Our university mechanisms laboratory builds its own test rigs and needs one prototype of a 3-P(3SS)R parallel manipulator. Each of its three limbs has a driven slider, three equal rods with a ball joint at both ends, and a hinge to a common platform, which may only translate. Students will measure its motion with a laser tracker, push on it to study its stiffness, and try small tools.

It stands indoors on a concrete floor, over a bench 1.0 m square and 0.9 m high. The tracker needs a 1 inch reflector at the platform's centre. Our 5 kg camera arm bolts on at the left rear, about 1.35 m up, with two M8 bolts 45 mm apart. We supply the guard and the cabinet with controller, servo amplifiers (11 A peak each), supply and contactors. The platform must stay up when power fails, yet a person must be able to free it deliberately and move it by hand.

Our workshop and its usual suppliers cover casting, moulding, printing, sheet metal, woodwork, machining, welding and electronics.

| Need | Target or limit |
|---|---|
| Quantity | 1 a year |
| Payload | 1 kg |
| Working volume | 180 mm diameter, 80 mm high |
| Speed there, any direction | 150 mm/s |
| Steady sideways push at the tool | 100 N |
| Repeatability, unloaded | 0.1 mm |
| Space between bench and tool face | at least 300 mm |
| Whole machine | within 2.0 x 2.0 m, 2.2 m high |
| Mass without cabinet | 200 kg |
| Supply | 24 V DC, 480 W continuous |
| Tool face | ISO 9409-1-31.5-4-M5 |
| Emergency stop | ISO 13849-1, category 3, PL d |
| Parts and workshop time, without cabinet | EUR 20,000 |

The designer's answer:

**Where the sliders run**

The limb type is given, but not the direction of its sliders. Upright rails would stand as three columns round the bench. The nearest could be 500 mm from the centre, so at 45 degrees their rods would be about 630 mm long and buckle at about half the load of 460 mm ones. I put the rails level instead, as a star at 120 degrees under a gantry. The rods can then be 460 mm long.

The upper balls lie 85 mm under the roof, and the hinges 57 mm from the platform's centre. I place the working volume with the lower balls 410 to 490 mm under the roof. At its bottom and inner edge a slider stands at 57 - 90 + √(460² - 405²) = 185 mm. At its top and outer edge it stands at 57 + 90 + √(460² - 325²) = 473 mm. Switches at 150 and 497 mm leave room at both ends. With all three sliders at 517 mm the rods would lie flat and lose control of height, so the outer steel stops stand at 515 mm, behind the buffers.

**What the drives must give**

The platform moves slowest along a steep rod. The smallest reach of a rod along its slider in the volume is 199 mm, so the slider runs up to 460/199 = 2.3 times as fast as the platform. For 150 mm/s it needs about 350 mm/s.

A sideways push on the centred platform puts two thirds of itself on the slider in line with it. At the bottom rim, by the rods' slopes, that rises to nearly nine tenths. With the weight, that is about 90 N.

A ball screw would be stiffer. Three screws with their end bearings cost more than toothed belts, and the budget decides for T5 belts on 16-tooth pulleys, 80 mm a turn. The motor alone gives 0.177 N m, or 14 N at the belt. A 14:1 planetary gearhead at 75 per cent raises this to 1.86 N m and 145 N, at 571 mm/s. The gearhead's brief limit of 3.4 N m is 267 N, so I tension the belt to 270 N. The jaw coupling bears 9 N m, and two 698 bearings carry each pulley shaft.

Steep rods turn a side load into a large roll moment on the carriage. A third switch on each axis therefore holds the amplifier to 6 A and 400 mm/s inside 240 mm. Each carriage runs on two size 12 rails, 44 mm apart. A single rail would have to take that roll within one narrow block.

The motor's spring brake holds 0.4 N m. Through the gearhead that is about 440 N at the belt before losses, against 30 N for everything that hangs.

**Rods and ball joints**

Rods in the volume stand 45 to 62 degrees below level. A stud can swing 42.9 degrees before it meets its cap. A socket looking straight down would already be 45 degrees off at the top of the volume, and a level one 62 degrees off at the bottom. I tilt all sockets 45 degrees, and the worst swing in the volume is then about 22 degrees.

With all drives stalled in the worst place I estimate 910 N in one rod, still to be tested. A carbon tube of 8 x 4 mm buckles at π² x 120,000 x 188/460², about 1,050 N. A solid 8 mm aluminium rod would buckle at about 660 N. Even that carbon tube has only 1.15 times the estimate, and a folded rod could drop the platform. The tubes are therefore 10 x 6 mm: π² x 120,000 x 427/460² is about 2,390 N, 2.6 times the estimate, against about 1,600 N for solid aluminium of that diameter. The tubes are bonded into turned aluminium sleeves in one jig, so that all nine rods come out equal. Each joint is a bought hardened 16 mm ball between a turned acetal cup and a screwed acetal cap. An O-ring behind the cup takes up play.

**Keeping the platform from turning**

The hinges lie level and tangent to the platform. Upright or radial ones would leave it free to turn in mid-volume. Each hinge passes an estimated 62 N m of roll with the drives stalled. Two needle bearings 30 mm apart see about 2.1 kN each from it, and bear 6.8 kN at rest. They run on a hardened, ground 100Cr6 pin. The lower block is of 7075, because I estimate 320 MPa at its ear's corner, above the yield of 6061. The platform is milled from 6061, with the tool face below and the reflector's stand on top.

**A stand that doesn't sway**

The posts are S235 tube, 120 x 120 x 3 mm. As four plain cantilevers 1,850 mm high they give way 25 x 1850³/(3 x 210,000 x 3.2 million) = 0.08 mm under 100 N. Tube of 60 x 3 mm would give 0.7 mm. A 5 mm wall would add 51 kg and break the mass limit.

The roof is slotted aluminium profile, sawn and bolted. It needs no tooling, and the cross beams can be shifted to suit the star. The axes' angles and common centre don't rest on it, though their level does: a 6 mm star plate, reamed in one set-up, dowels the three axes to one centre. Twelve clamps then hold them to the beams.

For one machine I avoid tooling everywhere. Plates, covers and flags are laser-cut, heads and carriages milled, and round pieces turned. The die-cast corner brackets are stock.

**Leads and stopping**

No cable runs on a limb. Eighteen leads from motors, brakes, encoders and switches run along the roof, two of them hanging below its left side, to a junction box behind the left rear post, and two round sockets lead on to the cabinet. Three more leads run from the idler encoders straight to the cabinet; like its other cables, they aren't drawn. A two-channel safety relay in the box drops the brakes and the cabinet's contactors. Two buttons pressed together free the brakes while the relay is down. They draw on a battery of lithium cells in the box, so they also work when the supply is dead. Everyday releases use the same cells, so flat ones show early.

**Building and servicing it**

The stand is welded and painted first. Each axis is built on the bench, with its belt tensioned, and dowelled to the star plate. The star is clamped under the roof on trestles, the drives go on, and the roof is hoisted onto the posts. Then come the rods, lower blocks, platform and wiring. A belt can be changed with the upper bracket in place, through holes under the clamp screws. A stud seats on the floor of its ball and a sleeve on the stud's collar, so a rod keeps its length after it has been apart.

**Check against the brief**

- Quantity: met; nothing needs tooling of its own beyond jigs.
- Payload, 1 kg: met; 30 N in all against 145 N a slider.
- Working volume: met, between slider places of 185 and 473 mm.
- Speed: met, at least 172 mm/s even at the 400 mm/s limit.
- Push of 100 N: met, about 90 N on the worst slider against 145 N.
- Repeatability: to be tested. The encoder's step is 80/(2,000 x 14) = 0.003 mm at the slider, but it sits on the motor and sees neither gearhead play nor belt stretch. One degree of play at the pulley is 0.22 mm. That would miss the target, so each idler shaft carries an encoder for the position loop, with steps of 80/10,000 = 0.008 mm, at the price of three more inputs in the cabinet. The laboratory supplies that, and still has to be asked whether it can provide them. Their leads run straight there, because 2 x 18 encoder wires and 9 switch wires are too many for the signal socket's 40 poles.
- Space over the bench: met, 366 mm even with a rod hanging straight down. The 1.0 m bench fits within the 1.21 m between the feet. The four base ties mean that the bench must be lifted in, not rolled.
- Size: met, about 1.71 x 1.73 m and 1.93 m high, with camera plate, box, buttons and cables.
- Mass: met by estimate, about 170 kg; to be weighed.
- Supply: not shown for the whole. The machine itself takes 3 x 6 A x 24 V + 36 W = 468 W, which leaves 12 W of the 480 W for the encoders and the cabinet's own losses. These are to be measured; if they come to more, the amplifiers' continuous current must be set lower.
- Tool face, reflector and camera bolts: met, with four M5 threads on a 31.5 mm circle, a 25.4 mm reflector on the platform's centre line, and two 9 mm holes 45 mm apart, 1.36 m up at the left rear.
- Holding without power: met, by the spring brakes; 30 N hangs, and the gearhead, which reaches its limit before the brake slips, briefly bears 267 N.
- Hand release: freeing the brakes is met, also in a full power failure, when the 24 V control feed is dead. Sixteen cells of 1.5 V give 24 V and feed the release circuit alone. The brakes draw 3 x 0.25 = 0.75 A, so 3 Ah last for four hours of pressing. Whether the brakes still open on half-spent cells is to be tested. The force to push the platform through the gearheads isn't known yet and has to be measured before the rig is handed over. All three brakes open at once, so the platform can sink: a hand must hold it first, and a notice at the buttons, not in the model yet, must say so.
- Emergency stop: laid out for category 3, PL d, but PL d isn't shown. Failure rates, diagnostic coverage and common causes have to be worked out for the whole chain, contactors and guard switch included; then it is to be tested with the cabinet.
- Cost: not costed; prices of parts and workshop hours must be added up against the EUR 20,000 before anything is ordered. Belts, stock profile and stock rails serve it.

The belt is the price of that saving. It stretches 2.5 mm over 1,345 mm at 270 N, so the 100 N push moves a carriage by about 0.2 mm until the position loop answers. The stretch between idler and carriage, which the idler's encoder can't see, stays: at most about 0.04 mm. Stiffness results must allow for both. The ball joints have no boots, and belts and flags run open, so the rig needs a clean room and its guard.

design.py (build123d, millimetres) builds the pieces and their assembly, and ends with product, the parts list, where each made piece names the folder of its shop programs. Its other words: bodies: what moves as one, the first standing still; joins: how the copies of a body hold; joints: a tree, each at 0 in the pose drawn; stops: copies that meet at the end of a range; loops: pins that close a linkage; couples: gears, screws, belts and cables; cables: drawn only; order: each copy with the way it comes from, and how far; show: about six seconds of the product at work; yearly: how many are made in a year; spec: the ratings, loads, sizes and flows of such a product; drives: what moves each axis; tools: tool points with their payload; unit: two parts of one bought reducer or screw. Part 1 of 3:

FILE: design.py
"""3-P(3SS)R translational parallel manipulator: three belt axes in a level star under a gantry carry one platform on nine rods."""

from collections import namedtuple
from math import cos, hypot, radians, sin, sqrt, tan

from build123d import *


# Stand
ROOF = 1850  # floor to the underside of the roof
POST, POST_WALL, POST_R, POST_AT = 120, 3, 6, 705
FOOT, FOOT_R, ANCHOR_AT, PLATE = 200, 15, 80, 10
POST_LENGTH = ROOF - 2 * PLATE
TIE, TIE_WALL, TIE_R, TIE_Z = 50, 2, 4, 120
TIE_LENGTH = 2 * POST_AT - POST
EAR_W, EAR_H, EAR_T, EAR_Y, EAR_Z = 132, 150, 6, 661, 1358  # the plate on the left post
EAR_HOLE_X, EAR_HOLE_PITCH = 115, 45

# Roof: 45 series profiles with 10 mm slots
BEAM, BEAM_R, BEAM_BORE = 45, 3, 10
SLOT, SLOT_LIP, SLOT_ROOM, SLOT_SIDE, SLOT_DEPTH, SLOT_FLOOR = 10, 4, 20, 10.5, 14.5, 12
CELL, CELL_AT = 8, 16  # the voids in a profile's corners
SIDE_LENGTH, CROSS_LENGTH = 2 * POST_AT + POST, 2 * (POST_AT - BEAM)
END_BEAM = POST_AT - POST / 2 + BEAM / 2
REAR_BEAMS = (END_BEAM, 412, 275, 140)
FRONT_BEAMS = (-END_BEAM, -500, -275)
STUB, STUB_Y, STUB_PITCH = 70, 305, 34
CORNER, CORNER_WALL, CORNER_RIB = 42, 5, 3
TAB_LENGTH, TAB_H, TABS_AT = 4, 2.5, (6, 39)  # the brackets' tabs key the cross beams level with the side beams
STAR_T, STAR_REACH, STAR_R, STAR_STOP = 6, 215, 10, REAR_BEAMS[3] - BEAM / 2  # the plate on top of the three axes; two of its tips lie against a cross beam
STAR_DOWELS = [(115, 19.5), (185, -19.5)]  # on each axis
STAR_SCREWS = [(x, -y) for x, y in STAR_DOWELS]

# Linkage
AZIMUTHS = {"left": 150, "right": 30, "front": 270}
ROD, TRIANGLE, HINGE_R, BALL_DROP = 460, 90, 57, 85
POSE = (-13, 216, ROOF - 364)  # the middle of the nine lower balls
BALLS = [(0, -TRIANGLE / 2), (0, TRIANGLE / 2), (TRIANGLE * cos(radians(30)), 0)]  # two inner balls, then the tip
SOCKET_SLOPE = 45

# Belt axis: x runs outward from the star's centre, z down from the roof is negative
BODY_START, BODY_LENGTH, BODY_W, BODY_H = 80, 590, 56, 24
BODY_END, BODY_MID = BODY_START + BODY_LENGTH, BODY_START + BODY_LENGTH / 2
CHANNEL_W, CHANNEL_DEPTH, LEDGE = 22, 17, 1
GROOVE_TOP, GROOVE_H, GROOVE_DEPTH = -14, 5, 3
PORT_Y, PORT_Z, KEY_Y, KEY_Z = 19, -6.5, 16, -18  # screws and dowels between body and heads
RAIL_LENGTH, RAIL_W, RAIL_H, RAIL_Y, RAIL_PITCH, RAIL_SEAT = 575, 12, 8, 22, 25, 3.5  # MGN12 rail
RAIL_SCREWS = [RAIL_PITCH * k for k in range(-11, 12, 2)]  # every second hole
BLOCK_LENGTH, BLOCK_W, BLOCK_H, BLOCK_GAP, BLOCK_HOLES, BLOCK_THREAD = 45.4, 27, 13, 3, 20, 3.5  # MGN12H block
CLAMP_LENGTH, CLAMP_W, CLAMP_H, CLAMP_Y, CLAMP_SINK = 40, 27, 18, 43, 8.5
CLAMP_LIP, CLAMP_HEEL, CLAMP_GAP = 3, 3, 0.5
DRIVE_LENGTH, IDLER_LENGTH, HEAD_W, HEAD_H, HEAD_R, HEAD_GRIP = 80, 58, 64, 43, 3, 20
PULLEY_X, POCKET_W, POCKET_END, POCKET_DEPTH, POCKET_R = 35, 24, 54.5, 36, 6.5
HUB_ROOM, HUB_ROOM_W, HUB_ROOM_DEPTH, HUB_ROOM_R = 25, 35, 29.5, 5.5  # for the pulley's hub
TEETH, PITCH, PULLEY_D, PULLEY_W, PULLEY_FLANGE, TOOTH_H, PULLEY_HUB, PULLEY_HUB_W = 16, 5, 24.6, 21, 32, 1.2, 18, 6  # pulley 27 T5/16-2
PULLEY_SCREW_AT = -(PULLEY_W + PULLEY_HUB_W) / 2
BELT_W, BELT_T = 16, 1
CARRIAGE_TOP = -BODY_H - BLOCK_H
SHAFT_Z = CARRIAGE_TOP + BELT_T + PULLEY_D / 2
PULLEYS = (BODY_END + PULLEY_X, BODY_START - PULLEY_X)
JOURNAL, BEARING_D, BEARING_W, BEARING_AT, JOURNAL_PRESS = 8, 19, 6, 22, 0.008  # 698 bearings on m5 seats
SHAFT_D, SHAFT_END, FLAT_DEPTH, FLAT_W, FIT = 10, 48, 0.6, 6, 0.02
COLLAR_D, COLLAR_END = 13, 20  # the pulley lies against it
IDLER_SHAFT_END, READER_D, READER_LENGTH, READER_ROOM, READER_HOLE = 45, 34, 12, 21, 13  # the idler shaft's encoder, for the position loop
Key = namedtuple("Key", "w length shaft hub")  # DIN 6885 A: the square section, the length, and the keyways' depths
PULLEY_KEY, COUPLING_KEY = Key(3, 16, 1.8, 1.4), Key(2, 8, 1.2, 1)
CAP_D, CAP_T, CAP_SPIGOT, CAP_RECESS, CAP_HOLE, CAP_SCREW = 33.9, 3, 3.9, 16, 10, 13  # the shaft floats 0.2
COVER_START, COVER_W, COVER_T, COVER_SCREWS = 5, 48, 1.5, [(x, y) for x in (11, 52) for y in (-16.5, 16.5)]
BUFFER_D, BUFFER_LENGTH, BUFFER_STUD, BUFFER_Y, BUFFER_Z = 12, 15, 6, 25, -39.5  # a pair takes the 3.1 J of an axis at full speed in 10 of stroke
STOP_THREAD, STOP_STUD, STOP_FLATS, STOP_FLATS_AT, FLATS_LENGTH = 4, 8, 10, 12, 8  # the steel stops that carry the buffers
SWITCH_LENGTH, SWITCH_W, SWITCH_H, SWITCH_X, SWITCH_Z, SWITCH_SCREWS = 24, 16, 20, 10, -13.5, (-8.5, -16.5)
SWITCH_TAIL, SWITCH_SINK, EYE_AT, EYE_D, EYE_H = 6, 3, 12, 10, 0.5  # the sensing face lies underneath, EYE_AT ahead of the screws
SWITCH_Y = (HEAD_W + SWITCH_W) / 2
PACKER_T, PACKER_W, PACKER_H = (HEAD_W - BODY_W) / 2, 12, 20  # sets the switches on the body in line with the one on the idler head
MOUNT_W, MOUNT_H, MOUNT_R, MOUNT_LENGTH, MOUNT_WALL, MOUNT_BORE = 58, 40, 6, 48, 5, 34
MOUNT_SCREWS = [(x, y) for x in (-24.5, 24.5) for y in (-8, 8)]
COUPLING_D, COUPLING_LENGTH, COUPLING_HUB, COUPLING_AT = 25, 34, 11, 37  # size 12 jaw coupling with keyed clamping hubs
COUPLING_SCREWS, PINCH_X, PINCH_SEAT, PINCH_SLIT = (5, 29), 8.3, 3.5, 1
GEAR_D, GEAR_LENGTH, GEAR_PILOT, GEAR_CIRCLE, GEAR_SHAFT, GEAR_RATIO = 32, 36, 20, 26, 6, 14
GEAR_SHAFT_LENGTH, COUPLING_KEY_AT = 20, 5.5  # the keys lie this far from the ends of the two shafts
GEAR_SCREWS = [(GEAR_CIRCLE / 2 * cos(radians(a)), GEAR_CIRCLE / 2 * sin(radians(a))) for a in range(45, 360, 90)]
MOTOR_D, MOTOR_LENGTH, BRAKE_LENGTH, ENCODER_LENGTH, PLUG_REACH, PLUG_W = 40, 71, 26, 18, 30, 14
NOSE_THREAD, NOSE_LENGTH = 28, 5  # the gearhead screws onto the motor
BRAKE_AT = GEAR_LENGTH + MOTOR_LENGTH
ENCODER_AT = BRAKE_AT + BRAKE_LENGTH
PLUGS = {"motor": BRAKE_AT - 10, "brake": BRAKE_AT + BRAKE_LENGTH / 2, "encoder": ENCODER_AT + ENCODER_LENGTH / 2}

# Carriage: its middle lies CARRIAGE_AHEAD outside the two inner balls
CARRIAGE_LENGTH, CARRIAGE_W, CARRIAGE_T, CARRIAGE_R, CARRIAGE_AHEAD, CARRIAGE_SINK = 90, 74, 10, 4, 29, 3
BLOCK_SCREWS = [(x * BLOCK_HOLES / 2, side * RAIL_Y + y * BLOCK_HOLES / 2) for side in (-1, 1) for x in (-1, 1) for y in (-1, 1)]
JAW_AT, JAW_LENGTH, JAW_W, JAW_H, JAW_R, JAW_SCREW_Y, SCREW_SEAT = 39, 30, 30, 8, 4, 11.5, 6.5  # belt clamps
TONGUE_END, INSIDE_R = 55, 3.5  # the carriage's tongue carries the outer belt clamp
TENSIONER_AT, TENSIONER_W, GUIDE_END, GUIDE_PLAY = -43, 56, -23, 0.2  # the tensioner slides in a notch at the inner end
LOCK_X, LOCK_Y, TAKE_UP, TAKE_UP_AT = -36, 22, 8, 7  # drawn with the belt at its 270 N, stretched by 2.5; from there the slots give 4 of slack and 4 in hand
BRACKET_T, BRACKET_SCREWS, BRACKET_DOWELS = 8, [(x, y) for x in (13, 52) for y in (-22, 22)], [(CARRIAGE_AHEAD, y) for y in (-22, 22)]
TENSION_Z = -CARRIAGE_T - BRACKET_T / 2  # the tension screw's line passes under the heads
BRACKET_TOP = BALL_DROP + CARRIAGE_TOP - CARRIAGE_T  # above the upper balls
FLAG_H, FLAG_W, FLAG_T, FLAG_R, FLAG_SCREW_X, FLAG_OUT = 21, 12, 1.5, 4, 30, 68  # it reaches FLAG_OUT outward from the carriage's middle
FLAG_HOLE = 4.5  # above the flag's lower edge

# Travel. A slider's place is the radius of its two inner balls. The carriage meets its buffers at STROKE; home and limit switch trip OVERRUN earlier, at 150 and 497,
# and braking alone ends at 137 and 510. The stops' steel faces stand at 132 and 515, so the sliders may be driven or pushed anywhere, in any combination:
# a stud swings 34 degrees within the switches, 38.3 after braking and 40.2 with the buffers crushed to nothing; it meets its cap at 42.9, and the rods lie flat at 517.
# Steep rods turn a side load into a large roll moment, so inside ZONE a slider's amplifier gives only its rated 6 A (145 N) and 400 mm/s.
# The controller keeps 2 inside the end switches. Until it is homed it moves the three sliders inward together, at 20 mm/s and 2 A.
STROKE, OVERRUN, ZONE = (147, 500), 3, 240
INNER_STOP = STROKE[0] + CARRIAGE_AHEAD - CARRIAGE_LENGTH / 2 - BUFFER_LENGTH - BODY_START
OUTER_STOP = BODY_END - BUFFER_LENGTH - CARRIAGE_LENGTH / 2 - CARRIAGE_AHEAD - STROKE[1]
FLAG_IN = STROKE[0] + OVERRUN + CARRIAGE_AHEAD - (BODY_START - SWITCH_X + EYE_AT)
ZONE_X, LIMIT_X = (x + CARRIAGE_AHEAD - EYE_AT for x in (ZONE - FLAG_IN, STROKE[1] - OVERRUN + FLAG_OUT))  # the screws of the two switches on the body

# Ball joint and rod, measured from the ball's centre
HOUSING_R, FOOT_D = 15, 12
PILOT_W, PILOT_LENGTH, PILOT_H, PILOT_PLAY, PILOT_LEAD = 7, 11, 1.5, 0.1, 0.3  # the socket's oblong pilot keeps it from turning with its cap
BALL_D, BALL_PLAY, BALL_FLAT, BALL_FLOOR = 16, 0.06, 6, -1.5
STUD_D, STUD_POINT_D, STUD_POINT, STUD_NECK, STUD_END, STUD_HEX, STUD_HEX_T, RUN_OUT = 5, 3.5, 1, 9, 31, 8, 3, 1.5  # the plain neck begins at STUD_NECK
CAP_THREAD, CAP_PITCH, CAP_THREAD_LENGTH, THREAD_ROOM, RELIEF_D, RELIEF_W = 22, 1, 5, 7, 20.4, 1.5
CUP_RIM, CUP_FLOOR, CUP_HOLE, MOUTH, SWING = 4.5, 9.5, 5, 61, 42
O_RING, O_RING_CORD, O_RING_ROOM, CUP_FLOAT = 12, 1.5, 1.15, 0.05
BOSS_R, BOSS_AT, BOSS_END, BOSS_BACK = 10, 15.5, 6, 7  # the boss that carries a socket; its back slopes away BOSS_BACK from the socket's axis
SLEEVE_D, SLEEVE_NOSE, SLEEVE_TAPER, SLEEVE_START, SLEEVE_END = 14, 10, 7, 20, 76
SLEEVE_THREAD, SLEEVE_MOUTH, SLEEVE_MOUTH_DEPTH, SLEEVE_FLATS, SLEEVE_FLATS_AT = 14, 5.3, 2, 12, 33
TUBE_D, TUBE_BORE, TUBE_START, GLUE_GAP = 10, 6, 46, 0.1  # the tube buckles at 2390 N; three stalled drives put 910 on it at most
# A rod's length is set once, when it is bonded. Each end is first screwed hard together, the stud's point on the ball's floor and the sleeve on the stud's collar.
# The tube has TUBE_FLOAT at each end, and the epoxy cures with the balls clamped in the two cone nests of one steel jig, ROD apart; all nine are gauged to +-0.05.
TUBE_FLOAT = 0.5

# Lower block, hinge and platform: z from the plane of the lower balls
LOWER_TOP, LOWER_T, LOWER_TIP, NOTCH_END, NOTCH_R = -16, 6, 72, 13, 4.5
HINGE_Z, FORK_GAP, FORK_T, FORK_LENGTH, FORK_END, FORK_BEVEL, FORK_LEAD = -28.5, 46, 7, 17, -37.5, 3, 1
ARM_W, ARM_R, HUB_BLEND = 44, 10.5, 8
HINGE_BORE, HINGE_WIDTH, HINGE_PRESS = 14, 12, 0.03  # HK1012 drawn cups in an R6 seat
PIN_D, PIN_STEM, PIN_PLAY, PIN_LEAD, PIN_SLOT_W, PIN_SLOT_DEPTH, PIN_RELIEF_D, PIN_RELIEF_W = 10, 8, 0.01, 0.8, 1.6, 2, 7.6, 1
SPACER_BORE, SPACER_D, SHIM_SEAT, SHIM_SUNK, END_PLAY = 10.5, 13.9, 18, 1, 0.04
RING_AT = ARM_W / 2 - SHIM_SUNK
PIN_TOP, PIN_SHOULDER, PIN_END = FORK_GAP / 2 + FORK_T + 1, -FORK_GAP / 2, -(FORK_GAP / 2 + FORK_T - 1)
SPACER_LENGTH, SHIM_LENGTH = 2 * (RING_AT - HINGE_WIDTH), (FORK_GAP - END_PLAY) / 2 - RING_AT
TOOL_CIRCLE, TOOL_RECESS, TOOL_RECESS_DEPTH = 31.5, 20, 4  # ISO 9409-1-31.5-4-M5 tool face
STAND_BASE, STAND_TOP, STAND_H, STAND_PILOT, STAND_PILOT_H = 28, 18, 30.5, 12, 2
REFLECTOR_D, REFLECTOR_Z, NEST_D, MAGNET_D, MAGNET_T, MAGNET_Z = 25.4, 23.1, 14, 10, 3, 7.35

# Junction box behind the left post, and the stop station on the post in front of it
BOX_W, BOX_H, BOX_DEPTH, BOX_T, BOX_RIM, BOX_Z, BOX_ASIDE, BOX_SCREW, LID_GAP = 130, 450, 120, 1.5, 18, 1320, 40, 107, 0.3  # BOX_Z: the height of the board's middle
LID_SCREW_Y, LID_SCREW_Z = 170, 12
STOP_W, STOP_H, STOP_DEPTH, STOP_PITCH = 68, 180, 52, 42
ENTRY_W, ENTRY_H, ENTRY_R, ENTRY_Z, ENTRY_T, ENTRY_SCREW, ENTRY_PITCH, ENTRY_ROW, GROMMET = 88, 32, 3, 88, 5, 51, 11, 8, 7.5  # the leads run high over the board and turn down into their plugs
ENTRY_HOLES = [(ENTRY_PITCH * (k % ENTRY_ROW - (ENTRY_ROW - 1) / 2), ENTRY_PITCH * (k // ENTRY_ROW - 1)) for k in range(3 * ENTRY_ROW)]
INLETS_X, INLET_THREAD, INLET_HOLE, INLET_DEPTH = (0, 40), 25, 25.3, 32
BOARD_W, BOARD_H, BOARD_T, BOARD_R, BOARD_Y, STANDOFF_H = 116, 190, 1.6, 3, 60, 8  # the bay under the board takes the safety relay, the release battery and the sockets' leads
BOARD_SCREWS = [(x, y) for x in (-52, 52) for y in (-90, -5, 90)]
SWITCH_NAMES = ("inner", "outer", "zone")
TERMINALS = {
    **{f"{axis} encoder": (30 * (k - 1), 80) for k, axis in enumerate(AZIMUTHS)},
    **{f"{axis} {end} switch": (36 * (k - 1) + 12 * (j - 1), 66) for k, axis in enumerate(AZIMUTHS) for j, end in enumerate(SWITCH_NAMES)},
    **{f"{axis} brake": (16 * k - 36, -24) for k, axis in enumerate(AZIMUTHS)},
    **{f"{axis} motor": (22 * (k - 1), -46) for k, axis in enumerate(AZIMUTHS)},
    "signals": (0, 40), "stop": (26, -24), "guard": (32, -10), "controls": (44, -70), "power": (0, -84), "relay inputs": (-42, -77), "relay outputs": (-42, -66), "battery": (34, -84),
}
MEGA_FITS = {"power": 6, **{f"{axis} motor": 2 for axis in AZIMUTHS}}  # poles in each of a header's two rows
MEGA_PITCH, HEADER_DEPTH, HEADER_H, HEADER_WALL, MATED_H, LATCH_W, LATCH_Z, RAMP, BARB = 5.7, 12.5, 15, 1, 27, 3.4, 9, 1.5, 0.7
PEG_D, PEG_BELOW, PEG_ASIDE, POLE_HOLE = 3, 3, 2.3, 1.8
DIN_W, DIN_H, DIN_BASE, DIN_T, DIN_LENGTH, DIN_STUD_AT = 35, 7.5, 27, 1, 50, 18  # top-hat rail EN 60715 TH 35-7.5
RELAY_AT, RELAY_W, RELAY_LENGTH, RELAY_H, RELAY_STEP, RELAY_FRONT, RELAY_WIRES = (-35, -130), 22.5, 99, 107, 85, 60, 75  # heights over the rail
BATTERY_AT, BATTERY_W, BATTERY_LENGTH, BATTERY_H, AA_D, AA_LENGTH, AA_PITCH = (28, -107), 58, 128, 24, 14.5, 50, 16  # two layers of eight cells

UP, DOWN, EAST, WEST, NORTH, SOUTH = (0, 0, 1), (0, 0, -1), (1, 0, 0), (-1, 0, 0), (0, 1, 0), (0, -1, 0)
ON_BASE, HANGING = (Align.CENTER, Align.CENTER, Align.MIN), (Align.CENTER, Align.CENTER, Align.MAX)

# Holes. kind: drill, ream, tap, sink (flat bottom) or mouth (of a hole that comes from the far side); way: into the metal; lead: the chamfer at the mouth
Bore = namedtuple("Bore", "kind d depth at way through lead", defaults=(False, 0))
COARSE = {3: 0.5, 4: 0.7, 5: 0.8, 6: 1, 8: 1.25}
CLEAR = {3: 3.4, 4: 4.5, 5: 5.5, 6: 6.6, 8: 9}
LEAD_IN, DRILL_POINT = 0.4, 140
DOWEL, DOWEL_TIGHT, DOWEL_FREE = 4, 3.98, 4.03


def pilot_of(hole):
    """Diameter and full depth of the drilled hole under a thread or a reamed seat."""
    if hole.kind == "tap":
        return hole.d - COARSE[hole.d], hole.depth + 2.5 * COARSE[hole.d] * (not hole.through)
    if hole.kind == "ream":
        return round(hole.d - (0.2 if hole.d > 5 else 0.1), 1), hole.depth + (not hole.through)
    return hole.d, hole.depth


def through_seat(d, length, at, way):
    """One reamed hole for two bearings, with a lead-in at each end."""
    return [Bore("ream", d, length, at, way, True, LEAD_IN), Bore("mouth", d, LEAD_IN, Vector(at) + Vector(way) * length, -Vector(way), True, LEAD_IN)]


def facing(at, way):
    return Plane(origin=at, z_dir=way).location


def cut_holes(holes):
    for hole in holes:
        d, depth = pilot_of(hole)
        mouth = Plane(origin=hole.at, z_dir=hole.way)
        with Locations(mouth):
            Cylinder(hole.d / 2, hole.depth, align=ON_BASE, mode=Mode.SUBTRACT)
            if hole.lead:
                Cone(hole.d / 2 + hole.lead, hole.d / 2, hole.lead, align=ON_BASE, mode=Mode.SUBTRACT)
            if depth > hole.depth:
                Cylinder(d / 2, depth, align=ON_BASE, mode=Mode.SUBTRACT)
        if not hole.through and hole.kind != "sink":
            with Locations(mouth.offset(depth)):
                Cone(d / 2, 0, d / 2 / tan(radians(DRILL_POINT / 2)), align=ON_BASE, mode=Mode.SUBTRACT)


def half_section(*points):
    """The section of a turned piece from (radius, z) corners; (radius, z, R) is reached by an arc."""
    with BuildSketch(Plane.XZ) as section:
        with BuildLine():
            for a, b in zip(points, points[1:] + points[:1]):
                RadiusArc(a[:2], b[:2], b[2]) if len(b) == 3 else Line(a[:2], b[:2])
        make_face()
    return section.sketch


def turned(*points):
    with BuildPart() as piece:
        revolve(half_section(*points), Axis.Z)
    return piece.part


def make_ring(bore, outside, length):
    with BuildPart() as ring:
        Cylinder(outside / 2, length, align=ON_BASE)
        Cylinder(bore / 2, length, align=ON_BASE, mode=Mode.SUBTRACT)
    return ring.part


def make_key(key):
    """Lies along z; its back is on x = 0 and its top toward -x."""
    with BuildPart() as piece:
        with BuildSketch(Plane.YZ):
            SlotOverall(key.length, key.w, rotation=90)
        extrude(amount=-key.w)
    return piece.part


def key_place(key, d, z):
    return Pos(key.shaft - d / 2, 0, z)


def cut_keyway(key, d, start, end):
    """Through a hub's bore, toward -x."""
    with Locations((0, 0, start)):
        Box(d / 2 + key.hub, key.w, end - start, align=(Align.MAX, Align.CENTER, Align.MIN), mode=Mode.SUBTRACT)


# ---------------------------------------------------------------- stand

RIVET_NUT_D, RIVET_NUT_LENGTH = 7, 11.5  # M5 with a flush head
POST_HOLES = [Bore("drill", RIVET_NUT_D, POST_WALL, (0, POST / 2, BOX_Z - PLATE + z), SOUTH, True) for z in (-BOX_SCREW, BOX_SCREW)]  # all four posts alike
POST_CAP_HOLES = [Bore("tap", 8, PLATE, (x * BEAM / 2, 0, PLATE), DOWN, True) for x in (-1, 1)]


def make_post():
    with BuildPart() as post:
        with BuildSketch():
            RectangleRounded(POST, POST, POST_R)
            RectangleRounded(POST - 2 * POST_WALL, POST - 2 * POST_WALL, POST_R - POST_WALL, mode=Mode.SUBTRACT)
        extrude(amount=POST_LENGTH)
        cut_holes(POST_HOLES)
    return post.part


def make_foot():
    with BuildPart() as foot:
        with BuildSketch():
            RectangleRounded(FOOT, FOOT, FOOT_R)
            with GridLocations(2 * ANCHOR_AT, 2 * ANCHOR_AT, 2, 2):
                Circle(14 / 2, mode=Mode.SUBTRACT)  # for M12 floor anchors
        extrude(amount=PLATE)
    return foot.part


def make_post_cap():
    with BuildPart() as cap:
        with BuildSketch():
            RectangleRounded(POST, POST, POST_R)
        extrude(amount=PLATE)
        cut_holes(POST_CAP_HOLES)
    return cap.part


TIE_HOLES = [Bore("drill", 4, TIE_WALL, (0, -TIE / 2, 0), NORTH, True)]  # vent for welding


def make_base_tie():
    with BuildPart() as tie:
        with BuildSketch():
            RectangleRounded(TIE, TIE, TIE_R)
            RectangleRounded(TIE - 2 * TIE_WALL, TIE - 2 * TIE_WALL, TIE_R - TIE_WALL, mode=Mode.SUBTRACT)
        extrude(amount=TIE_LENGTH / 2, both=True)
        cut_holes(TIE_HOLES)
    return tie.part


def make_post_plate():
    with BuildPart() as plate:
        with BuildSketch() as outline:
            Rectangle(EAR_W, EAR_H, align=(Align.MAX, Align.CENTER))
            fillet(outline.vertices().group_by(Axis.X)[0], 3)
            with Locations((-EAR_HOLE_X, 0)), GridLocations(0, EAR_HOLE_PITCH, 1, 2):
                Circle(CLEAR[8] / 2, mode=Mode.SUBTRACT)
        extrude(amount=EAR_T)
    return plate.part


# ---------------------------------------------------------------- roof


def beam_section(cells):
    """A slotted profile, one or two cells wide."""
    face = BEAM / 2
    half = [(SLOT / 2, face + 1), (SLOT / 2, face - SLOT_LIP), (SLOT_ROOM / 2, face - SLOT_LIP), (SLOT_ROOM / 2, face - SLOT_SIDE), (SLOT_FLOOR / 2, face - SLOT_DEPTH)]
    slot = half[::-1] + [(-x, y) for x, y in half]
    with BuildSketch() as section:
        RectangleRounded(BEAM * cells, BEAM, BEAM_R)
        for x in [BEAM * (k - (cells - 1) / 2) for k in range(cells)]:
            with Locations((x, 0)):
                Circle(BEAM_BORE / 2, mode=Mode.SUBTRACT)
                for turn in [0, 180] + [-90] * (x >= 0) + [90] * (x <= 0):
                    Polygon(*slot, align=None, rotation=turn, mode=Mode.SUBTRACT)
        with GridLocations(BEAM * (cells - 1) + 2 * CELL_AT, 2 * CELL_AT, 2, 2):
            RectangleRounded(CELL, CELL, 1.5, mode=Mode.SUBTRACT)
        if cells == 2:
            quarter = [(SLOT_DEPTH, SLOT_FLOOR / 2), (SLOT_SIDE, SLOT_ROOM / 2), (SLOT_SIDE, CELL_AT + CELL / 2)]
            right = [(x, -y) for x, y in quarter[::-1]] + quarter
            Polygon(*right, *[(-x, -y) for x, y in right], align=None, mode=Mode.SUBTRACT)
    return section.sketch


def beam_bolt_holes(x, z):
    """The bolt's head passes the slot's lips and bears on the profile's core."""
    return [Bore("drill", CLEAR[8], BEAM, (x, BEAM / 2, z), SOUTH, True), Bore("sink", 14, SLOT_DEPTH, (x, BEAM / 2, z), SOUTH)]


SIDE_BEAM_HOLES = [hole for x in (-1, 1) for z in (-1, 1) for hole in beam_bolt_holes(x * BEAM / 2, z * POST_AT)]
STUB_HOLES = [hole for z in (-1, 1) for hole in beam_bolt_holes(0, z * STUB_PITCH / 2)]


def make_side_beam():
    with BuildPart() as beam:
        extrude(beam_section(2), SIDE_LENGTH / 2, both=True)
        cut_holes(SIDE_BEAM_HOLES)
    return beam.part


def make_cross_beam():
    with BuildPart() as beam:
        extrude(beam_section(1), CROSS_LENGTH / 2, both=True)
    return beam.part


def make_roof_stub():
    with BuildPart() as stub:
        extrude(beam_section(1), STUB / 2, both=True)
        cut_holes(STUB_HOLES)
    return stub.part


def make_corner_bracket():
    """A die-cast gusset; its legs lie along +x and +y."""
    with BuildPart() as bracket:
        with BuildSketch():
            Polygon((0, 0), (CORNER, 0), (CORNER, CORNER_WALL), (CORNER_WALL, CORNER), (0, CORNER), align=None)
        extrude(amount=CORNER / 2, both=True)
        with Locations((CORNER_WALL, CORNER_WALL, 0)):
            Box(CORNER, CORNER, CORNER - 2 * CORNER_RIB, align=(Align.MIN, Align.MIN, Align.CENTER), mode=Mode.SUBTRACT)
        with Locations(*[(x, 0) for x in TABS_AT]):
            Box(TAB_LENGTH, TAB_H, SLOT - 0.1, align=(Align.CENTER, Align.MAX, Align.CENTER))
        with Locations(*[(0, y) for y in TABS_AT]):
            Box(TAB_H, TAB_LENGTH, SLOT - 0.1, align=(Align.MAX, Align.CENTER, Align.CENTER))
        cut_holes([Bore("drill", CLEAR[8], CORNER_WALL, (BEAM / 2, 0, 0), NORTH, True), Bore("drill", CLEAR[8], CORNER_WALL, (0, BEAM / 2, 0), EAST, True)])
    return bracket.part


def make_slot_nut():
    """Slides along x; z = 0 is the profile's face."""
    with BuildPart() as nut:
        with Locations((0, 0, -0.7)):
            Box(20, SLOT - 0.4, SLOT_LIP, align=HANGING)
        with Locations((0, 0, -SLOT_LIP)):
            Box(20, SLOT_ROOM - 1, 6, align=HANGING)
        Cylinder(8 / 2, SLOT_DEPTH, align=HANGING, mode=Mode.SUBTRACT)
    return nut.part


AXIS_CLAMP_FACE = BODY_W / 2 + 0.3 - CLAMP_Y
AXIS_CLAMP_HOLES = [Bore("drill", CLEAR[8], CLAMP_H, (0, 0, -CLAMP_H), UP, True), Bore("sink", 14, CLAMP_SINK, (0, 0, -CLAMP_H), UP)]


def make_axis_clamp():
    """Rocks on its heel, so that the screw presses the lip up into the body's groove."""
    face, back = AXIS_CLAMP_FACE, AXIS_CLAMP_FACE + CLAMP_W
    with BuildPart() as clamp:
        with BuildSketch(Plane.YZ):
            Polygon((face - CLAMP_LIP + 0.5, -CLAMP_H), (back, -CLAMP_H), (back, 0), (back - CLAMP_HEEL, 0), (back - CLAMP_HEEL, -CLAMP_GAP), (face, -CLAMP_GAP),
                    (face, GROOVE_TOP), (face - CLAMP_LIP + 0.5, GROOVE_TOP), align=None)
        extrude(amount=CLAMP_LENGTH / 2, both=True)
        cut_holes(AXIS_CLAMP_HOLES)
    return clamp.part


ARM_ANGLES = (0, 120, 240)
STAR_HOLES = [Bore(kind, d, STAR_T, tuple(Vector(x, y, 0).rotate(Axis.Z, angle)), UP, True, lead) for angle in ARM_ANGLES
              for kind, d, lead, places in (("ream", DOWEL_FREE, LEAD_IN, STAR_DOWELS), ("drill", CLEAR[5], 0, STAR_SCREWS)) for x, y in places]


def star_outline():
    slope, half = radians(AZIMUTHS["right"]), BODY_W / 2
    shoulder, tip = (STAR_STOP - half * cos(slope)) / sin(slope), (STAR_STOP - STAR_REACH * sin(slope)) / cos(slope)
    with BuildSketch() as outline:
        with PolarLocations(0, 3):
            Polygon((0, -half), (shoulder, -half), (STAR_REACH, -tip), (STAR_REACH, tip), (shoulder, half), (0, half), align=None)
        fillet([v for v in outline.vertices() if hypot(v.X, v.Y) < BODY_W], STAR_R)
    return outline.sketch


def make_star_plate():
    """The datum of the robot: its dowel holes set the three axes at 120 degrees, at one radius and about one centre."""
    with BuildPart() as plate:
        extrude(star_outline(), STAR_T, UP)
        cut_holes(STAR_HOLES)
    return plate.part


# ---------------------------------------------------------------- belt axis

BODY_RAIL_HOLES = [Bore("tap", 3, 7.5, (x, y * RAIL_Y, -BODY_H), UP) for y in (-1, 1) for x in RAIL_SCREWS[::y]]
BODY_END_HOLES = [hole for x in (-1, 1) for y in (-1, 1) for hole in (
    Bore("tap", 5, 17, (x * BODY_LENGTH / 2, y * PORT_Y, PORT_Z), (-x, 0, 0)),
    Bore("ream", DOWEL_TIGHT, 6, (x * BODY_LENGTH / 2, y * KEY_Y, KEY_Z), (-x, 0, 0)))]
BODY_TOP_HOLES = [*[Bore("ream", DOWEL_TIGHT, 6, (x - BODY_MID, y, 0), DOWN, lead=LEAD_IN) for x, y in STAR_DOWELS], *[Bore("tap", 5, 11.5, (x - BODY_MID, y, 0), DOWN) for x, y in STAR_SCREWS]]
BODY_SIDE_HOLES = [Bore("tap", 3, 9 - sunk, (x - BODY_MID, BODY_W / 2 - sunk, z), SOUTH) for x in (ZONE_X, LIMIT_X)
                   for z, sunk in zip(SWITCH_SCREWS, (0, GROOVE_DEPTH))]  # the lower ones lie in the groove


def make_axis_body():
    """The belt returns in the channel, toward the roof; the rails lie against the ledge between them."""
    with BuildPart() as body:
        with BuildSketch(Plane.YZ):
            Rectangle(BODY_W, BODY_H, align=(Align.CENTER, Align.MAX))
            Rectangle(2 * RAIL_Y - RAIL_W, BODY_H + LEDGE, align=(Align.CENTER, Align.MAX))
            Rectangle(CHANNEL_W, CHANNEL_DEPTH, align=(Align.CENTER, Align.MAX), mode=Mode.SUBTRACT)
            with Locations((-BODY_W / 2, GROOVE_TOP), (BODY_W / 2, GROOVE_TOP)):
                Rectangle(2 * GROOVE_DEPTH, GROOVE_H, align=(Align.CENTER, Align.MAX), mode=Mode.SUBTRACT)
        extrude(amount=BODY_LENGTH / 2, both=True)
        cut_holes(BODY_RAIL_HOLES + BODY_END_HOLES + BODY_TOP_HOLES + BODY_SIDE_HOLES)
    return body.part


def rail_section(play=0):
    with BuildSketch(Plane.YZ) as section:
        Rectangle(RAIL_W + 2 * play, RAIL_H + play, align=(Align.CENTER, Align.MAX))
        with Locations((-RAIL_W / 2, -5.5), (RAIL_W / 2, -5.5)):
            Circle(1.2 - play, mode=Mode.SUBTRACT)
    return section.sketch


def make_guide_rail():
    with BuildPart() as rail:
        extrude(rail_section(), RAIL_LENGTH / 2, both=True)
        with Locations((0, 0, -RAIL_H)), GridLocations(RAIL_PITCH, 0, RAIL_LENGTH // RAIL_PITCH, 1):
            Cylinder(3.5 / 2, RAIL_H, align=ON_BASE, mode=Mode.SUBTRACT)
            Cylinder(6 / 2, RAIL_H - RAIL_SEAT, align=ON_BASE, mode=Mode.SUBTRACT)
    return rail.part


def make_guide_block():
    with BuildPart() as block:
        with Locations((0, 0, -BLOCK_GAP)):
            Box(BLOCK_LENGTH, BLOCK_W, BLOCK_H - BLOCK_GAP, align=HANGING)
        extrude(rail_section(0.03), BLOCK_LENGTH, both=True, mode=Mode.SUBTRACT)
        with Locations((0, 0, -BLOCK_H)), GridLocations(BLOCK_HOLES, BLOCK_HOLES, 2, 2):
            Cylinder(3 / 2, BLOCK_THREAD, align=ON_BASE, mode=Mode.SUBTRACT)
    return block.part


def head_holes(length, motor):
    """x = 0 is the face that meets the body."""
    side = HEAD_W / 2
    holes = through_seat(BEARING_D, HEAD_W, (PULLEY_X, -side, SHAFT_Z), NORTH)
    for y in (-1, 1):
        holes += [Bore("tap", 3, 8, (PULLEY_X + x * CAP_SCREW, y * side, SHAFT_Z), (0, -y, 0)) for x in (-1, 1)]
        holes += [Bore("drill", CLEAR[5], HEAD_GRIP + 1, (0, y * PORT_Y, PORT_Z), EAST, True), Bore("sink", 9.5, length - HEAD_GRIP, (length, y * PORT_Y, PORT_Z), WEST),
                  Bore("ream", DOWEL_FREE, 7, (0, y * KEY_Y, KEY_Z), EAST, lead=LEAD_IN), Bore("tap", STOP_THREAD, STOP_STUD + 1.5, (0, y * BUFFER_Y, BUFFER_Z), EAST)]
    holes += [Bore("tap", 3, 7.5, (x, y, -HEAD_H), UP) for x, y in COVER_SCREWS]
    holes += [Bore("tap", 3, 8, (SWITCH_X, -side, z), NORTH) for z in SWITCH_SCREWS if not motor]
    holes += [Bore("tap", 3, 6.5, (PULLEY_X, side, SHAFT_Z + z * CAP_SCREW), SOUTH) for z in (-1, 1) if not motor]  # for the idler encoder
    return holes + [Bore("tap", 4, 9, (PULLEY_X + x, -side, SHAFT_Z + z), NORTH) for x, z in MOUNT_SCREWS if motor]


DRIVE_HEAD_HOLES, IDLER_HEAD_HOLES = head_holes(DRIVE_LENGTH, True), head_holes(IDLER_LENGTH, False)


def head_outline(length):
    with BuildSketch() as outline:
        Rectangle(length, HEAD_W, align=(Align.MIN, Align.CENTER))
        fillet(outline.vertices().group_by(Axis.X)[-1], HEAD_R)
    return outline.sketch


def head_pockets():
    """Outline and depth of the rooms for the pulley and its hub; the first is open toward the body."""
    pockets = []
    for end, length, width, r, depth in ((POCKET_END, POCKET_END + 2 * POCKET_R, POCKET_W, POCKET_R, POCKET_DEPTH), (PULLEY_X + HUB_ROOM / 2, HUB_ROOM, HUB_ROOM_W, HUB_ROOM_R, HUB_ROOM_DEPTH)):
        with BuildSketch(Plane.XY.offset(-HEAD_H)) as pocket:
            with Locations((end, 0)):
                RectangleRounded(length, width, r, align=(Align.MAX, Align.CENTER))
        pockets.append((pocket.sketch, depth))
    return pockets


def make_head(length, holes):
    with BuildPart() as head:
        extrude(head_outline(length), -HEAD_H)
        for pocket, depth in head_pockets():
            extrude(pocket, depth, mode=Mode.SUBTRACT)
        cut_holes(holes)
    return head.part


def make_drive_head():
    return make_head(DRIVE_LENGTH, DRIVE_HEAD_HOLES)


def make_idler_head():
    return make_head(IDLER_LENGTH, IDLER_HEAD_HOLES)


def make_head_cover():
    with BuildPart() as cover:
        with BuildSketch():
            with Locations((COVER_START, 0)):
                RectangleRounded(IDLER_LENGTH - COVER_START, COVER_W, HEAD_R, align=(Align.MIN, Align.CENTER))
            with Locations(*COVER_SCREWS):
                Circle(CLEAR[3] / 2, mode=Mode.SUBTRACT)
        extrude(amount=COVER_T)
    return cover.part


CAP_COUNTERSINK = 6.8
CAP_SCREW_HOLES = [*[Bore("drill", CLEAR[3], CAP_T, (x * CAP_SCREW, 0, CAP_T), DOWN, True, (CAP_COUNTERSINK - CLEAR[3]) / 2) for x in (-1, 1)],
                   *[Bore("drill", CLEAR[3], CAP_T, (0, y * CAP_SCREW, CAP_T), DOWN, True) for y in (-1, 1)]]  # the plain pair passes an idler encoder's screws; all caps are alike


def make_bearing_cap():
    """Its spigot bears on the outer ring only; its rim pilots the motor mount."""
    spigot = BEARING_D / 2 - 0.05
    with BuildPart() as cap:
        revolve(half_section((CAP_HOLE / 2, 0), (CAP_RECESS / 2, 0), (CAP_RECESS / 2, -CAP_SPIGOT), (spigot - 0.3, -CAP_SPIGOT), (spigot, 0.3 - CAP_SPIGOT), (spigot, 0),
                             (CAP_D / 2, 0), (CAP_D / 2, CAP_T - 0.3), (CAP_D / 2 - 0.3, CAP_T), (CAP_HOLE / 2, CAP_T)), Axis.Z)
        cut_holes(CAP_SCREW_HOLES)
    return cap.part


def shaft_profile(end):
    """(radius, z) from the far journal to the end at +z."""
    r, seat, far = (JOURNAL + JOURNAL_PRESS) / 2, (SHAFT_D - FIT) / 2, BEARING_AT + BEARING_W
    points = [(r - LEAD_IN, -far), (r, LEAD_IN - far), (r, -BEARING_AT), (seat - LEAD_IN, -BEARING_AT), (seat, LEAD_IN - BEARING_AT), (seat, PULLEY_W / 2),
              (COLLAR_D / 2, PULLEY_W / 2), (COLLAR_D / 2, COLLAR_END), (seat, COLLAR_END), (seat, BEARING_AT), (r, BEARING_AT)]
    if end > far:
        points.append((r, far + 1))
        r = (JOURNAL - FIT) / 2
        points.append((r, far + 2))
    return points + [(r, end - LEAD_IN), (r - LEAD_IN, end)]


DRIVE_KEYS = [(PULLEY_KEY, SHAFT_D, 0), (COUPLING_KEY, JOURNAL, SHAFT_END - COUPLING_KEY_AT)]  # key, the shaft's diameter there, z
GEAR_KEY = (COUPLING_KEY, GEAR_SHAFT, COUPLING_KEY_AT - GEAR_SHAFT_LENGTH)


def make_shaft(end, keys=()):
    """The flat for the pulley's set screw looks along -y, the keyseats along -x."""
    with BuildPart() as shaft:
        revolve(half_section((0, -BEARING_AT - BEARING_W), *shaft_profile(end), (0, end)), Axis.Z)
        with Locations((0, FLAT_DEPTH - SHAFT_D / 2, PULLEY_SCREW_AT)):
            Box(SHAFT_D, SHAFT_D, FLAT_W, align=(Align.CENTER, Align.MAX, Align.CENTER), mode=Mode.SUBTRACT)
        for key, d, z in keys:
            add(key_place(key, d, z) * make_key(key), mode=Mode.SUBTRACT)
    return shaft.part


def make_drive_shaft():
    return make_shaft(SHAFT_END, DRIVE_KEYS)


def make_idler_shaft():
    return make_shaft(IDLER_SHAFT_END)


def make_idler_encoder():
    """Stands on the bearing cap, z = 0; its plug looks outward along the axis."""
    hole, room, r, wall = READER_HOLE / 2, READER_ROOM / 2, READER_D / 2, 1.5
    with BuildPart() as reader:
        revolve(half_section((hole, 0), (r, 0), (r, READER_LENGTH), (hole, READER_LENGTH), (hole, READER_LENGTH - wall), (room, READER_LENGTH - wall), (room, wall), (hole, wall)), Axis.Z)
        with Locations((r - 3, 0, READER_LENGTH / 2)):
            Box(10, 12, 8, align=(Align.MIN, Align.CENTER, Align.CENTER))
        cut_holes([Bore("drill", CLEAR[3], READER_LENGTH, (0, y * CAP_SCREW, 0), UP, True) for y in (-1, 1)])
    return reader.part


def make_code_wheel():
    """Turns with the idler shaft, inside the encoder."""
    bore, hub, rim = JOURNAL / 2, READER_HOLE / 2 - 0.5, READER_ROOM / 2 - 0.5
    return turned((bore, 1), (hub, 1), (hub, 5.5), (rim, 5.5), (rim, 6.5), (hub, 6.5), (hub, READER_LENGTH - 1), (bore, READER_LENGTH - 1))


def make_pulley():
    with BuildPart() as pulley:
        with BuildSketch():
            Circle(PULLEY_D / 2)
            with PolarLocations(PULLEY_D / 2, TEETH):
                Polygon((-TOOTH_H, -0.9), (0, -1.5), (0, 1.5), (-TOOTH_H, 0.9), align=None, mode=Mode.SUBTRACT)
        extrude(amount=PULLEY_W / 2, both=True)
        with Locations((0, 0, PULLEY_W / 2 - 0.5), (0, 0, 0.5 - PULLEY_W / 2)):
            Cylinder(PULLEY_FLANGE / 2, 1)
        with Locations((0, 0, -PULLEY_W / 2)):
            Cylinder(PULLEY_HUB / 2, PULLEY_HUB_W, align=HANGING)
        Cylinder(SHAFT_D / 2, 2 * PULLEY_W, mode=Mode.SUBTRACT)
        cut_keyway(PULLEY_KEY, SHAFT_D, -PULLEY_W, PULLEY_W)
        cut_holes([Bore("tap", 3, PULLEY_HUB / 2, (0, 0, PULLEY_SCREW_AT), SOUTH, True)])
    return pulley.part


def make_belt():
    """The belt's back, from pulley to pulley; its teeth and the gap between its two ends are left out"""
    with BuildPart() as belt:
        with BuildSketch():
            SlotCenterToCenter(PULLEYS[0] - PULLEYS[1], PULLEY_D + 2 * BELT_T)
            SlotCenterToCenter(PULLEYS[0] - PULLEYS[1], PULLEY_D, mode=Mode.SUBTRACT)
        extrude(amount=BELT_W / 2, both=True)
    return belt.part


def make_coupling():
    """Two hubs and their spider as one piece"""
    with BuildPart() as coupling:
        revolve(half_section((JOURNAL / 2, 0), (COUPLING_D / 2, 0), (COUPLING_D / 2, COUPLING_LENGTH), (GEAR_SHAFT / 2, COUPLING_LENGTH),
                             (GEAR_SHAFT / 2, COUPLING_LENGTH / 2), (JOURNAL / 2, COUPLING_LENGTH / 2)), Axis.Z)
        with Locations((0, 0, COUPLING_LENGTH / 2)), PolarLocations(COUPLING_D / 2, 4, start_angle=45):
            Box(1, 3, COUPLING_LENGTH - 2 * COUPLING_HUB, mode=Mode.SUBTRACT)
        for d, start, z in zip((JOURNAL, GEAR_SHAFT), (0, COUPLING_LENGTH - COUPLING_HUB), COUPLING_SCREWS):
            cut_keyway(COUPLING_KEY, d, start, start + COUPLING_HUB)
            with Locations((0, 0, start)):
                Box(COUPLING_D / 2, PINCH_SLIT, COUPLING_HUB, align=(Align.MIN, Align.CENTER, Align.MIN), mode=Mode.SUBTRACT)
            cut_holes([Bore("sink", 6, COUPLING_D / 2, (PINCH_X, -PINCH_SEAT, z), SOUTH), Bore("drill", CLEAR[3], PINCH_SEAT, (PINCH_X, 0, z), SOUTH, True),
                       Bore("tap", 3, COUPLING_D / 2, (PINCH_X, 0, z), NORTH, True)])
    return coupling.part


MOUNT_HOLES = [
    Bore("sink", MOUNT_BORE, MOUNT_LENGTH - MOUNT_WALL, (0, 0, 0), UP, lead=LEAD_IN),
    Bore("ream", GEAR_PILOT + FIT, MOUNT_LENGTH, (0, 0, 0), UP, True), Bore("mouth", GEAR_PILOT + FIT, LEAD_IN, (0, 0, MOUNT_LENGTH), DOWN, True, LEAD_IN),
    *[Bore("drill", CLEAR[3], MOUNT_WALL, (x, y, MOUNT_LENGTH), DOWN, True) for x, y in GEAR_SCREWS],
    *[Bore("drill", CLEAR[4], MOUNT_LENGTH, (x, y, 0), UP, True) for x, y in MOUNT_SCREWS],
    *[Bore("drill", 7, 9, (PINCH_X, -MOUNT_H / 2, COUPLING_AT + z - HEAD_W / 2), NORTH, True) for z in COUPLING_SCREWS],  # ways for the driver to the coupling's clamping screws
]


def make_motor_mount():
    with BuildPart() as mount:
        with BuildSketch():
            RectangleRounded(MOUNT_W, MOUNT_H, MOUNT_R)
        extrude(amount=MOUNT_LENGTH)
        cut_holes(MOUNT_HOLES)
    return mount.part


# The parts of gearhead and motor share one origin: the middle of the gearhead's face.


def make_gearhead():
    with BuildPart() as gearhead:
        revolve(half_section((3.03, -2), (GEAR_PILOT / 2, -2), (GEAR_PILOT / 2, 0), (GEAR_D / 2, 0), (GEAR_D / 2, GEAR_LENGTH), (NOSE_THREAD / 2, GEAR_LENGTH), (NOSE_THREAD / 2, 24), (6, 24), (6, 22.05),
                             (13, 22.05), (13, 11.95), (3.03, 11.95)), Axis.Z)
        with Locations(*GEAR_SCREWS):
            Cylinder(3 / 2, 6, align=ON_BASE, mode=Mode.SUBTRACT)
    return gearhead.part


def make_gearhead_shaft():
    with BuildPart() as shaft:
        r, tip = GEAR_SHAFT / 2, -GEAR_SHAFT_LENGTH
        revolve(half_section((0, tip), (r - LEAD_IN, tip), (r, tip + LEAD_IN), (r, 12), (12.5, 12), (12.5, 22), (0, 22)), Axis.Z)
        add(key_place(*GEAR_KEY) * make_key(COUPLING_KEY), mode=Mode.SUBTRACT)
    return shaft.part


def make_can(start, length, room, plug):
    """One stage of the motor, hollow round the rotor, with its keyed, angled plug underneath, clear of the mount's screws."""
    end = start + length
    with BuildPart() as can:
        revolve(half_section((3.03, start), (MOTOR_D / 2 - 1, start), (MOTOR_D / 2, start + 1), (MOTOR_D / 2, end - 1), (MOTOR_D / 2 - 1, end), (3.03, end),
                             (3.03, end - room), (15.5, end - room), (15.5, start + room), (3.03, start + room)), Axis.Z)
        with Locations((0, -PLUG_REACH, plug)):
            Box(PLUG_W, 12, 12, align=(Align.CENTER, Align.MIN, Align.CENTER))
    return can.part


def make_motor():
    with BuildPart() as motor:
        add(make_can(GEAR_LENGTH, MOTOR_LENGTH, 9.95, PLUGS["motor"]))
        with Locations((0, 0, GEAR_LENGTH - NOSE_LENGTH)):
            add(make_ring(12, NOSE_THREAD, NOSE_LENGTH))
    return motor.part


def make_brake():
    return make_can(BRAKE_AT, BRAKE_LENGTH, 10, PLUGS["brake"])


def make_encoder():
    return make_can(ENCODER_AT, ENCODER_LENGTH, 6, PLUGS["encoder"])


def make_sun_pinion():
    return turned((0, 22.5), (4.5, 22.5), (4.5, 31), (3, 31), (3, 25), (0, 25))


def make_rotor():
    """Armature, brake disc and code wheel on one shaft."""
    with BuildPart() as rotor:
        with Locations((0, 0, 25)):
            Cylinder(3, ENCODER_AT + ENCODER_LENGTH - 26, align=ON_BASE)
        for z, d, length in ((GEAR_LENGTH + MOTOR_LENGTH / 2, 30, MOTOR_LENGTH - 20), (PLUGS["brake"], 28, 3), (PLUGS["encoder"], 24, 1)):
            with Locations((0, 0, z)):
                Cylinder(d / 2, length)
    return rotor.part


def make_buffer():
    return turned((0, -BUFFER_STUD), (1.5, -BUFFER_STUD), (1.5, 0), (BUFFER_D / 2, 0), (BUFFER_D / 2, BUFFER_LENGTH - 1), (BUFFER_D / 2 - 1, BUFFER_LENGTH), (0, BUFFER_LENGTH))


def cut_flats(across, at, d):
    """Two flats for a spanner, looking along y."""
    with Locations(*[(0, y * (across + d) / 2, at) for y in (-1, 1)]):
        Box(d, d, FLATS_LENGTH, mode=Mode.SUBTRACT)


STOP_RELIEF_D, STOP_RELIEF_W = 3.1, 1.5


def buffer_hole(length):
    return Bore("tap", 3, BUFFER_STUD + 1.5, (0, 0, length), DOWN)


def make_stop(length):
    """Screws into a head and stands on its face; the buffer screws into its far end, which is the slider's last stop."""
    r, thread, core = BUFFER_D / 2, STOP_THREAD / 2, STOP_RELIEF_D / 2
    with BuildPart() as stop:
        revolve(half_section((0, -STOP_STUD), (thread - 0.5, -STOP_STUD), (thread, 0.5 - STOP_STUD), (thread, -STOP_RELIEF_W), (core, -STOP_RELIEF_W), (core, 0), (r, 0), (r, length), (0, length)), Axis.Z)
        cut_flats(STOP_FLATS, STOP_FLATS_AT, BUFFER_D)
        cut_holes([buffer_hole(length)])
    return stop.part


def make_inner_stop():
    return make_stop(INNER_STOP)


def make_outer_stop():
    return make_stop(OUTER_STOP)

def make_switch():
    """Inductive; it reaches along -x, senses downward through its round face, and is screwed on by either flank."""
    with BuildPart() as switch:
        with BuildSketch(Plane.XZ):
            with Locations((SWITCH_TAIL - SWITCH_LENGTH / 2, SWITCH_Z)):
                RectangleRounded(SWITCH_LENGTH, SWITCH_H, 2)
        extrude(amount=SWITCH_W / 2, both=True)
        with Locations((-EYE_AT, 0, SWITCH_Z - SWITCH_H / 2 - EYE_H)):
            Cylinder(EYE_D / 2, 3, align=ON_BASE)
        cut_holes([Bore(kind, d, depth, (0, y * SWITCH_W / 2, z), (0, -y, 0), True) for y in (-1, 1) for z in SWITCH_SCREWS
                   for kind, d, depth in (("drill", 3.2, SWITCH_W / 2), ("sink", 6, SWITCH_SINK))])
    return switch.part


def make_switch_packer():
    with BuildPart() as packer:
        with BuildSketch():
            with Locations((0, sum(SWITCH_SCREWS) / 2)):
                RectangleRounded(PACKER_W, PACKER_H, 2)
            with Locations(*[(0, z) for z in SWITCH_SCREWS]):
                Circle(CLEAR[4] / 2, mode=Mode.SUBTRACT)
        extrude(amount=PACKER_T)
    return packer.part


# ---------------------------------------------------------------- carriage

CLAMP_SCREWS = [(JAW_AT, y * JAW_SCREW_Y) for y in (-1, 1)]
CARRIAGE_HOLES = [
    *[Bore(kind, d, depth, (x, y, -CARRIAGE_T), UP, kind == "drill") for x, y in BLOCK_SCREWS + CLAMP_SCREWS
      for kind, d, depth in (("drill", CLEAR[3], CARRIAGE_T), ("sink", SCREW_SEAT, CARRIAGE_SINK))],
    *[Bore("tap", 5, CARRIAGE_T, (x - CARRIAGE_AHEAD, y, -CARRIAGE_T), UP, True) for x, y in BRACKET_SCREWS],
    *[Bore("ream", DOWEL_TIGHT, CARRIAGE_T, (x - CARRIAGE_AHEAD, y, -CARRIAGE_T), UP, True, LEAD_IN) for x, y in BRACKET_DOWELS],
    *[Bore("tap", 4, CARRIAGE_T, (LOCK_X, y * LOCK_Y, -CARRIAGE_T), UP, True) for y in (-1, 1)],
    *[Bore("tap", 3, 7.5, (x * FLAG_SCREW_X, CARRIAGE_W / 2, -CARRIAGE_T / 2), SOUTH) for x in (-1, 1)],
]


def carriage_blank():
    with BuildSketch() as blank:
        with Locations((TONGUE_END, 0)):
            RectangleRounded(TONGUE_END + CARRIAGE_LENGTH / 2, CARRIAGE_W, CARRIAGE_R, align=(Align.MAX, Align.CENTER))
    return blank.sketch


def carriage_notches():
    """The tensioner's guide, and a step on each side of the tongue for the outer buffers."""
    with BuildSketch() as notches:
        with Locations((GUIDE_END, 0)):
            RectangleRounded(JAW_LENGTH, JAW_W + GUIDE_PLAY, INSIDE_R, align=(Align.MAX, Align.CENTER))
        for y, side in ((-1, Align.MAX), (1, Align.MIN)):
            with Locations((CARRIAGE_LENGTH / 2, y * JAW_W / 2)):
                RectangleRounded(TONGUE_END - CARRIAGE_LENGTH / 2 + 2 * INSIDE_R, (CARRIAGE_W - JAW_W) / 2 + 2 * INSIDE_R, INSIDE_R, align=(Align.MIN, side))
    return notches.sketch


def make_carriage():
    with BuildPart() as carriage:
        extrude(carriage_blank(), -CARRIAGE_T)
        extrude(carriage_notches(), -CARRIAGE_T, mode=Mode.SUBTRACT)
        cut_holes(CARRIAGE_HOLES)
    return carriage.part


JAW_GROOVE, JAW_GROOVES = 3, [PITCH * (k - 2.5) for k in range(6)]
JAW_HOLES = [Bore("tap", 3, JAW_H, (0, y * JAW_SCREW_Y, JAW_H), DOWN, True) for y in (-1, 1)]


def make_belt_clamp():
    """Holds six of the belt's teeth in its grooves. It hangs on its two screws; with these slack it opens by 2, and the belt's end is pushed in."""
    with BuildPart() as jaw:
        with BuildSketch():
            RectangleRounded(JAW_LENGTH, JAW_W, JAW_R)
        extrude(amount=JAW_H)
        with Locations(*[(x, 0) for x in JAW_GROOVES]):
            Box(JAW_GROOVE, JAW_W, TOOTH_H, align=ON_BASE, mode=Mode.SUBTRACT)
        cut_holes(JAW_HOLES)
    return jaw.part


TENSIONER_H = CARRIAGE_T + BRACKET_T
TENSIONER_HOLES = [Bore("drill", CLEAR[4], JAW_LENGTH, (-JAW_LENGTH / 2, 0, TENSION_Z), EAST, True),
                   *[Bore(kind, d, depth, (0, y * JAW_SCREW_Y, -TENSIONER_H), UP, kind == "drill") for y in (-1, 1)
                     for kind, d, depth in (("drill", CLEAR[3], TENSIONER_H), ("sink", SCREW_SEAT, CARRIAGE_SINK))]]


def take_up_slots():
    with BuildSketch(Plane.XY.offset(-TENSIONER_H)) as slots:
        with Locations((TAKE_UP_AT, -LOCK_Y), (TAKE_UP_AT, LOCK_Y)):
            SlotCenterToCenter(TAKE_UP, CLEAR[4])
    return slots.sketch


def make_belt_tensioner():
    """Carries the inner belt clamp, which stays shut while the tension screw draws both toward the upper bracket; two screws then lock its flange under the carriage."""
    with BuildPart() as tensioner:
        with BuildSketch():
            RectangleRounded(JAW_LENGTH, JAW_W, JAW_R)
        extrude(amount=-CARRIAGE_T)
        with BuildSketch(Plane.XY.offset(-CARRIAGE_T)):
            RectangleRounded(JAW_LENGTH, TENSIONER_W, JAW_R)
        extrude(amount=-BRACKET_T)
        extrude(take_up_slots(), BRACKET_T, mode=Mode.SUBTRACT)
        cut_holes(TENSIONER_HOLES)
    return tensioner.part


def make_switch_flag():
    """The web lies on z = 0, and +x points inward; the flange that trips the switches stands up at y = FLAG_H."""
    with BuildPart() as flag:
        with BuildSketch(Plane.YZ.offset(-FLAG_OUT)) as section:
            Polygon((0, 0), (FLAG_H, 0), (FLAG_H, FLAG_W), (FLAG_H - FLAG_T, FLAG_W), (FLAG_H - FLAG_T, FLAG_T), (0, FLAG_T), align=None)
            fillet(section.vertices().sort_by_distance((FLAG_H, 0))[0], 2 * FLAG_T)
            fillet(section.vertices().sort_by_distance((FLAG_H - FLAG_T, FLAG_T))[0], FLAG_T)
        extrude(amount=FLAG_OUT + FLAG_IN)
        fillet(flag.edges().filter_by(Axis.Y).group_by(Axis.Z)[-1] + flag.edges().filter_by(Axis.Z).group_by(Axis.Y)[0], FLAG_R)
        cut_holes([Bore("drill", CLEAR[3], FLAG_T, (x * FLAG_SCREW_X, FLAG_HOLE, 0), UP, True) for x in (-1, 1)])
    return flag.part


# ---------------------------------------------------------------- limbs; side is +1 at the carriage and -1 at the platform


def socket_back(side):
    """From a ball's centre toward the boss that carries its socket."""
    return Vector(cos(radians(SOCKET_SLOPE)), 0, sin(radians(SOCKET_SLOPE))) * side


def boss_centres(side):
    return [(x + side * BOSS_AT, y) for x, y in BALLS]


def seat_holes(side):
    back = socket_back(side)
    return [Bore("tap", 4, 9.5, tuple(Vector(x, y) + back * HOUSING_R), tuple(back)) for x, y in BALLS]


def cut_seats(side):
    """The oblong pockets for the sockets' pilots, with their lead-ins and threads."""
    for hole in seat_holes(side):
        seat = Plane(origin=hole.at, x_dir=NORTH, z_dir=hole.way)
        extrude(seat * pilot_outline(0), PILOT_H + PILOT_LEAD, mode=Mode.SUBTRACT)
        extrude(seat * pilot_outline(2 * PILOT_LEAD), PILOT_LEAD, taper=45, mode=Mode.SUBTRACT)
    cut_holes(seat_holes(side))


def pilot_outline(more, turn=0):
    with BuildSketch() as outline:
        SlotOverall(PILOT_LENGTH + more, PILOT_W + more, rotation=turn)
    return outline.sketch


def rounded_triangle(corners):
    with BuildSketch() as outline:
        Polygon(*corners, align=None)
        offset(amount=BOSS_R)
    return outline.sketch
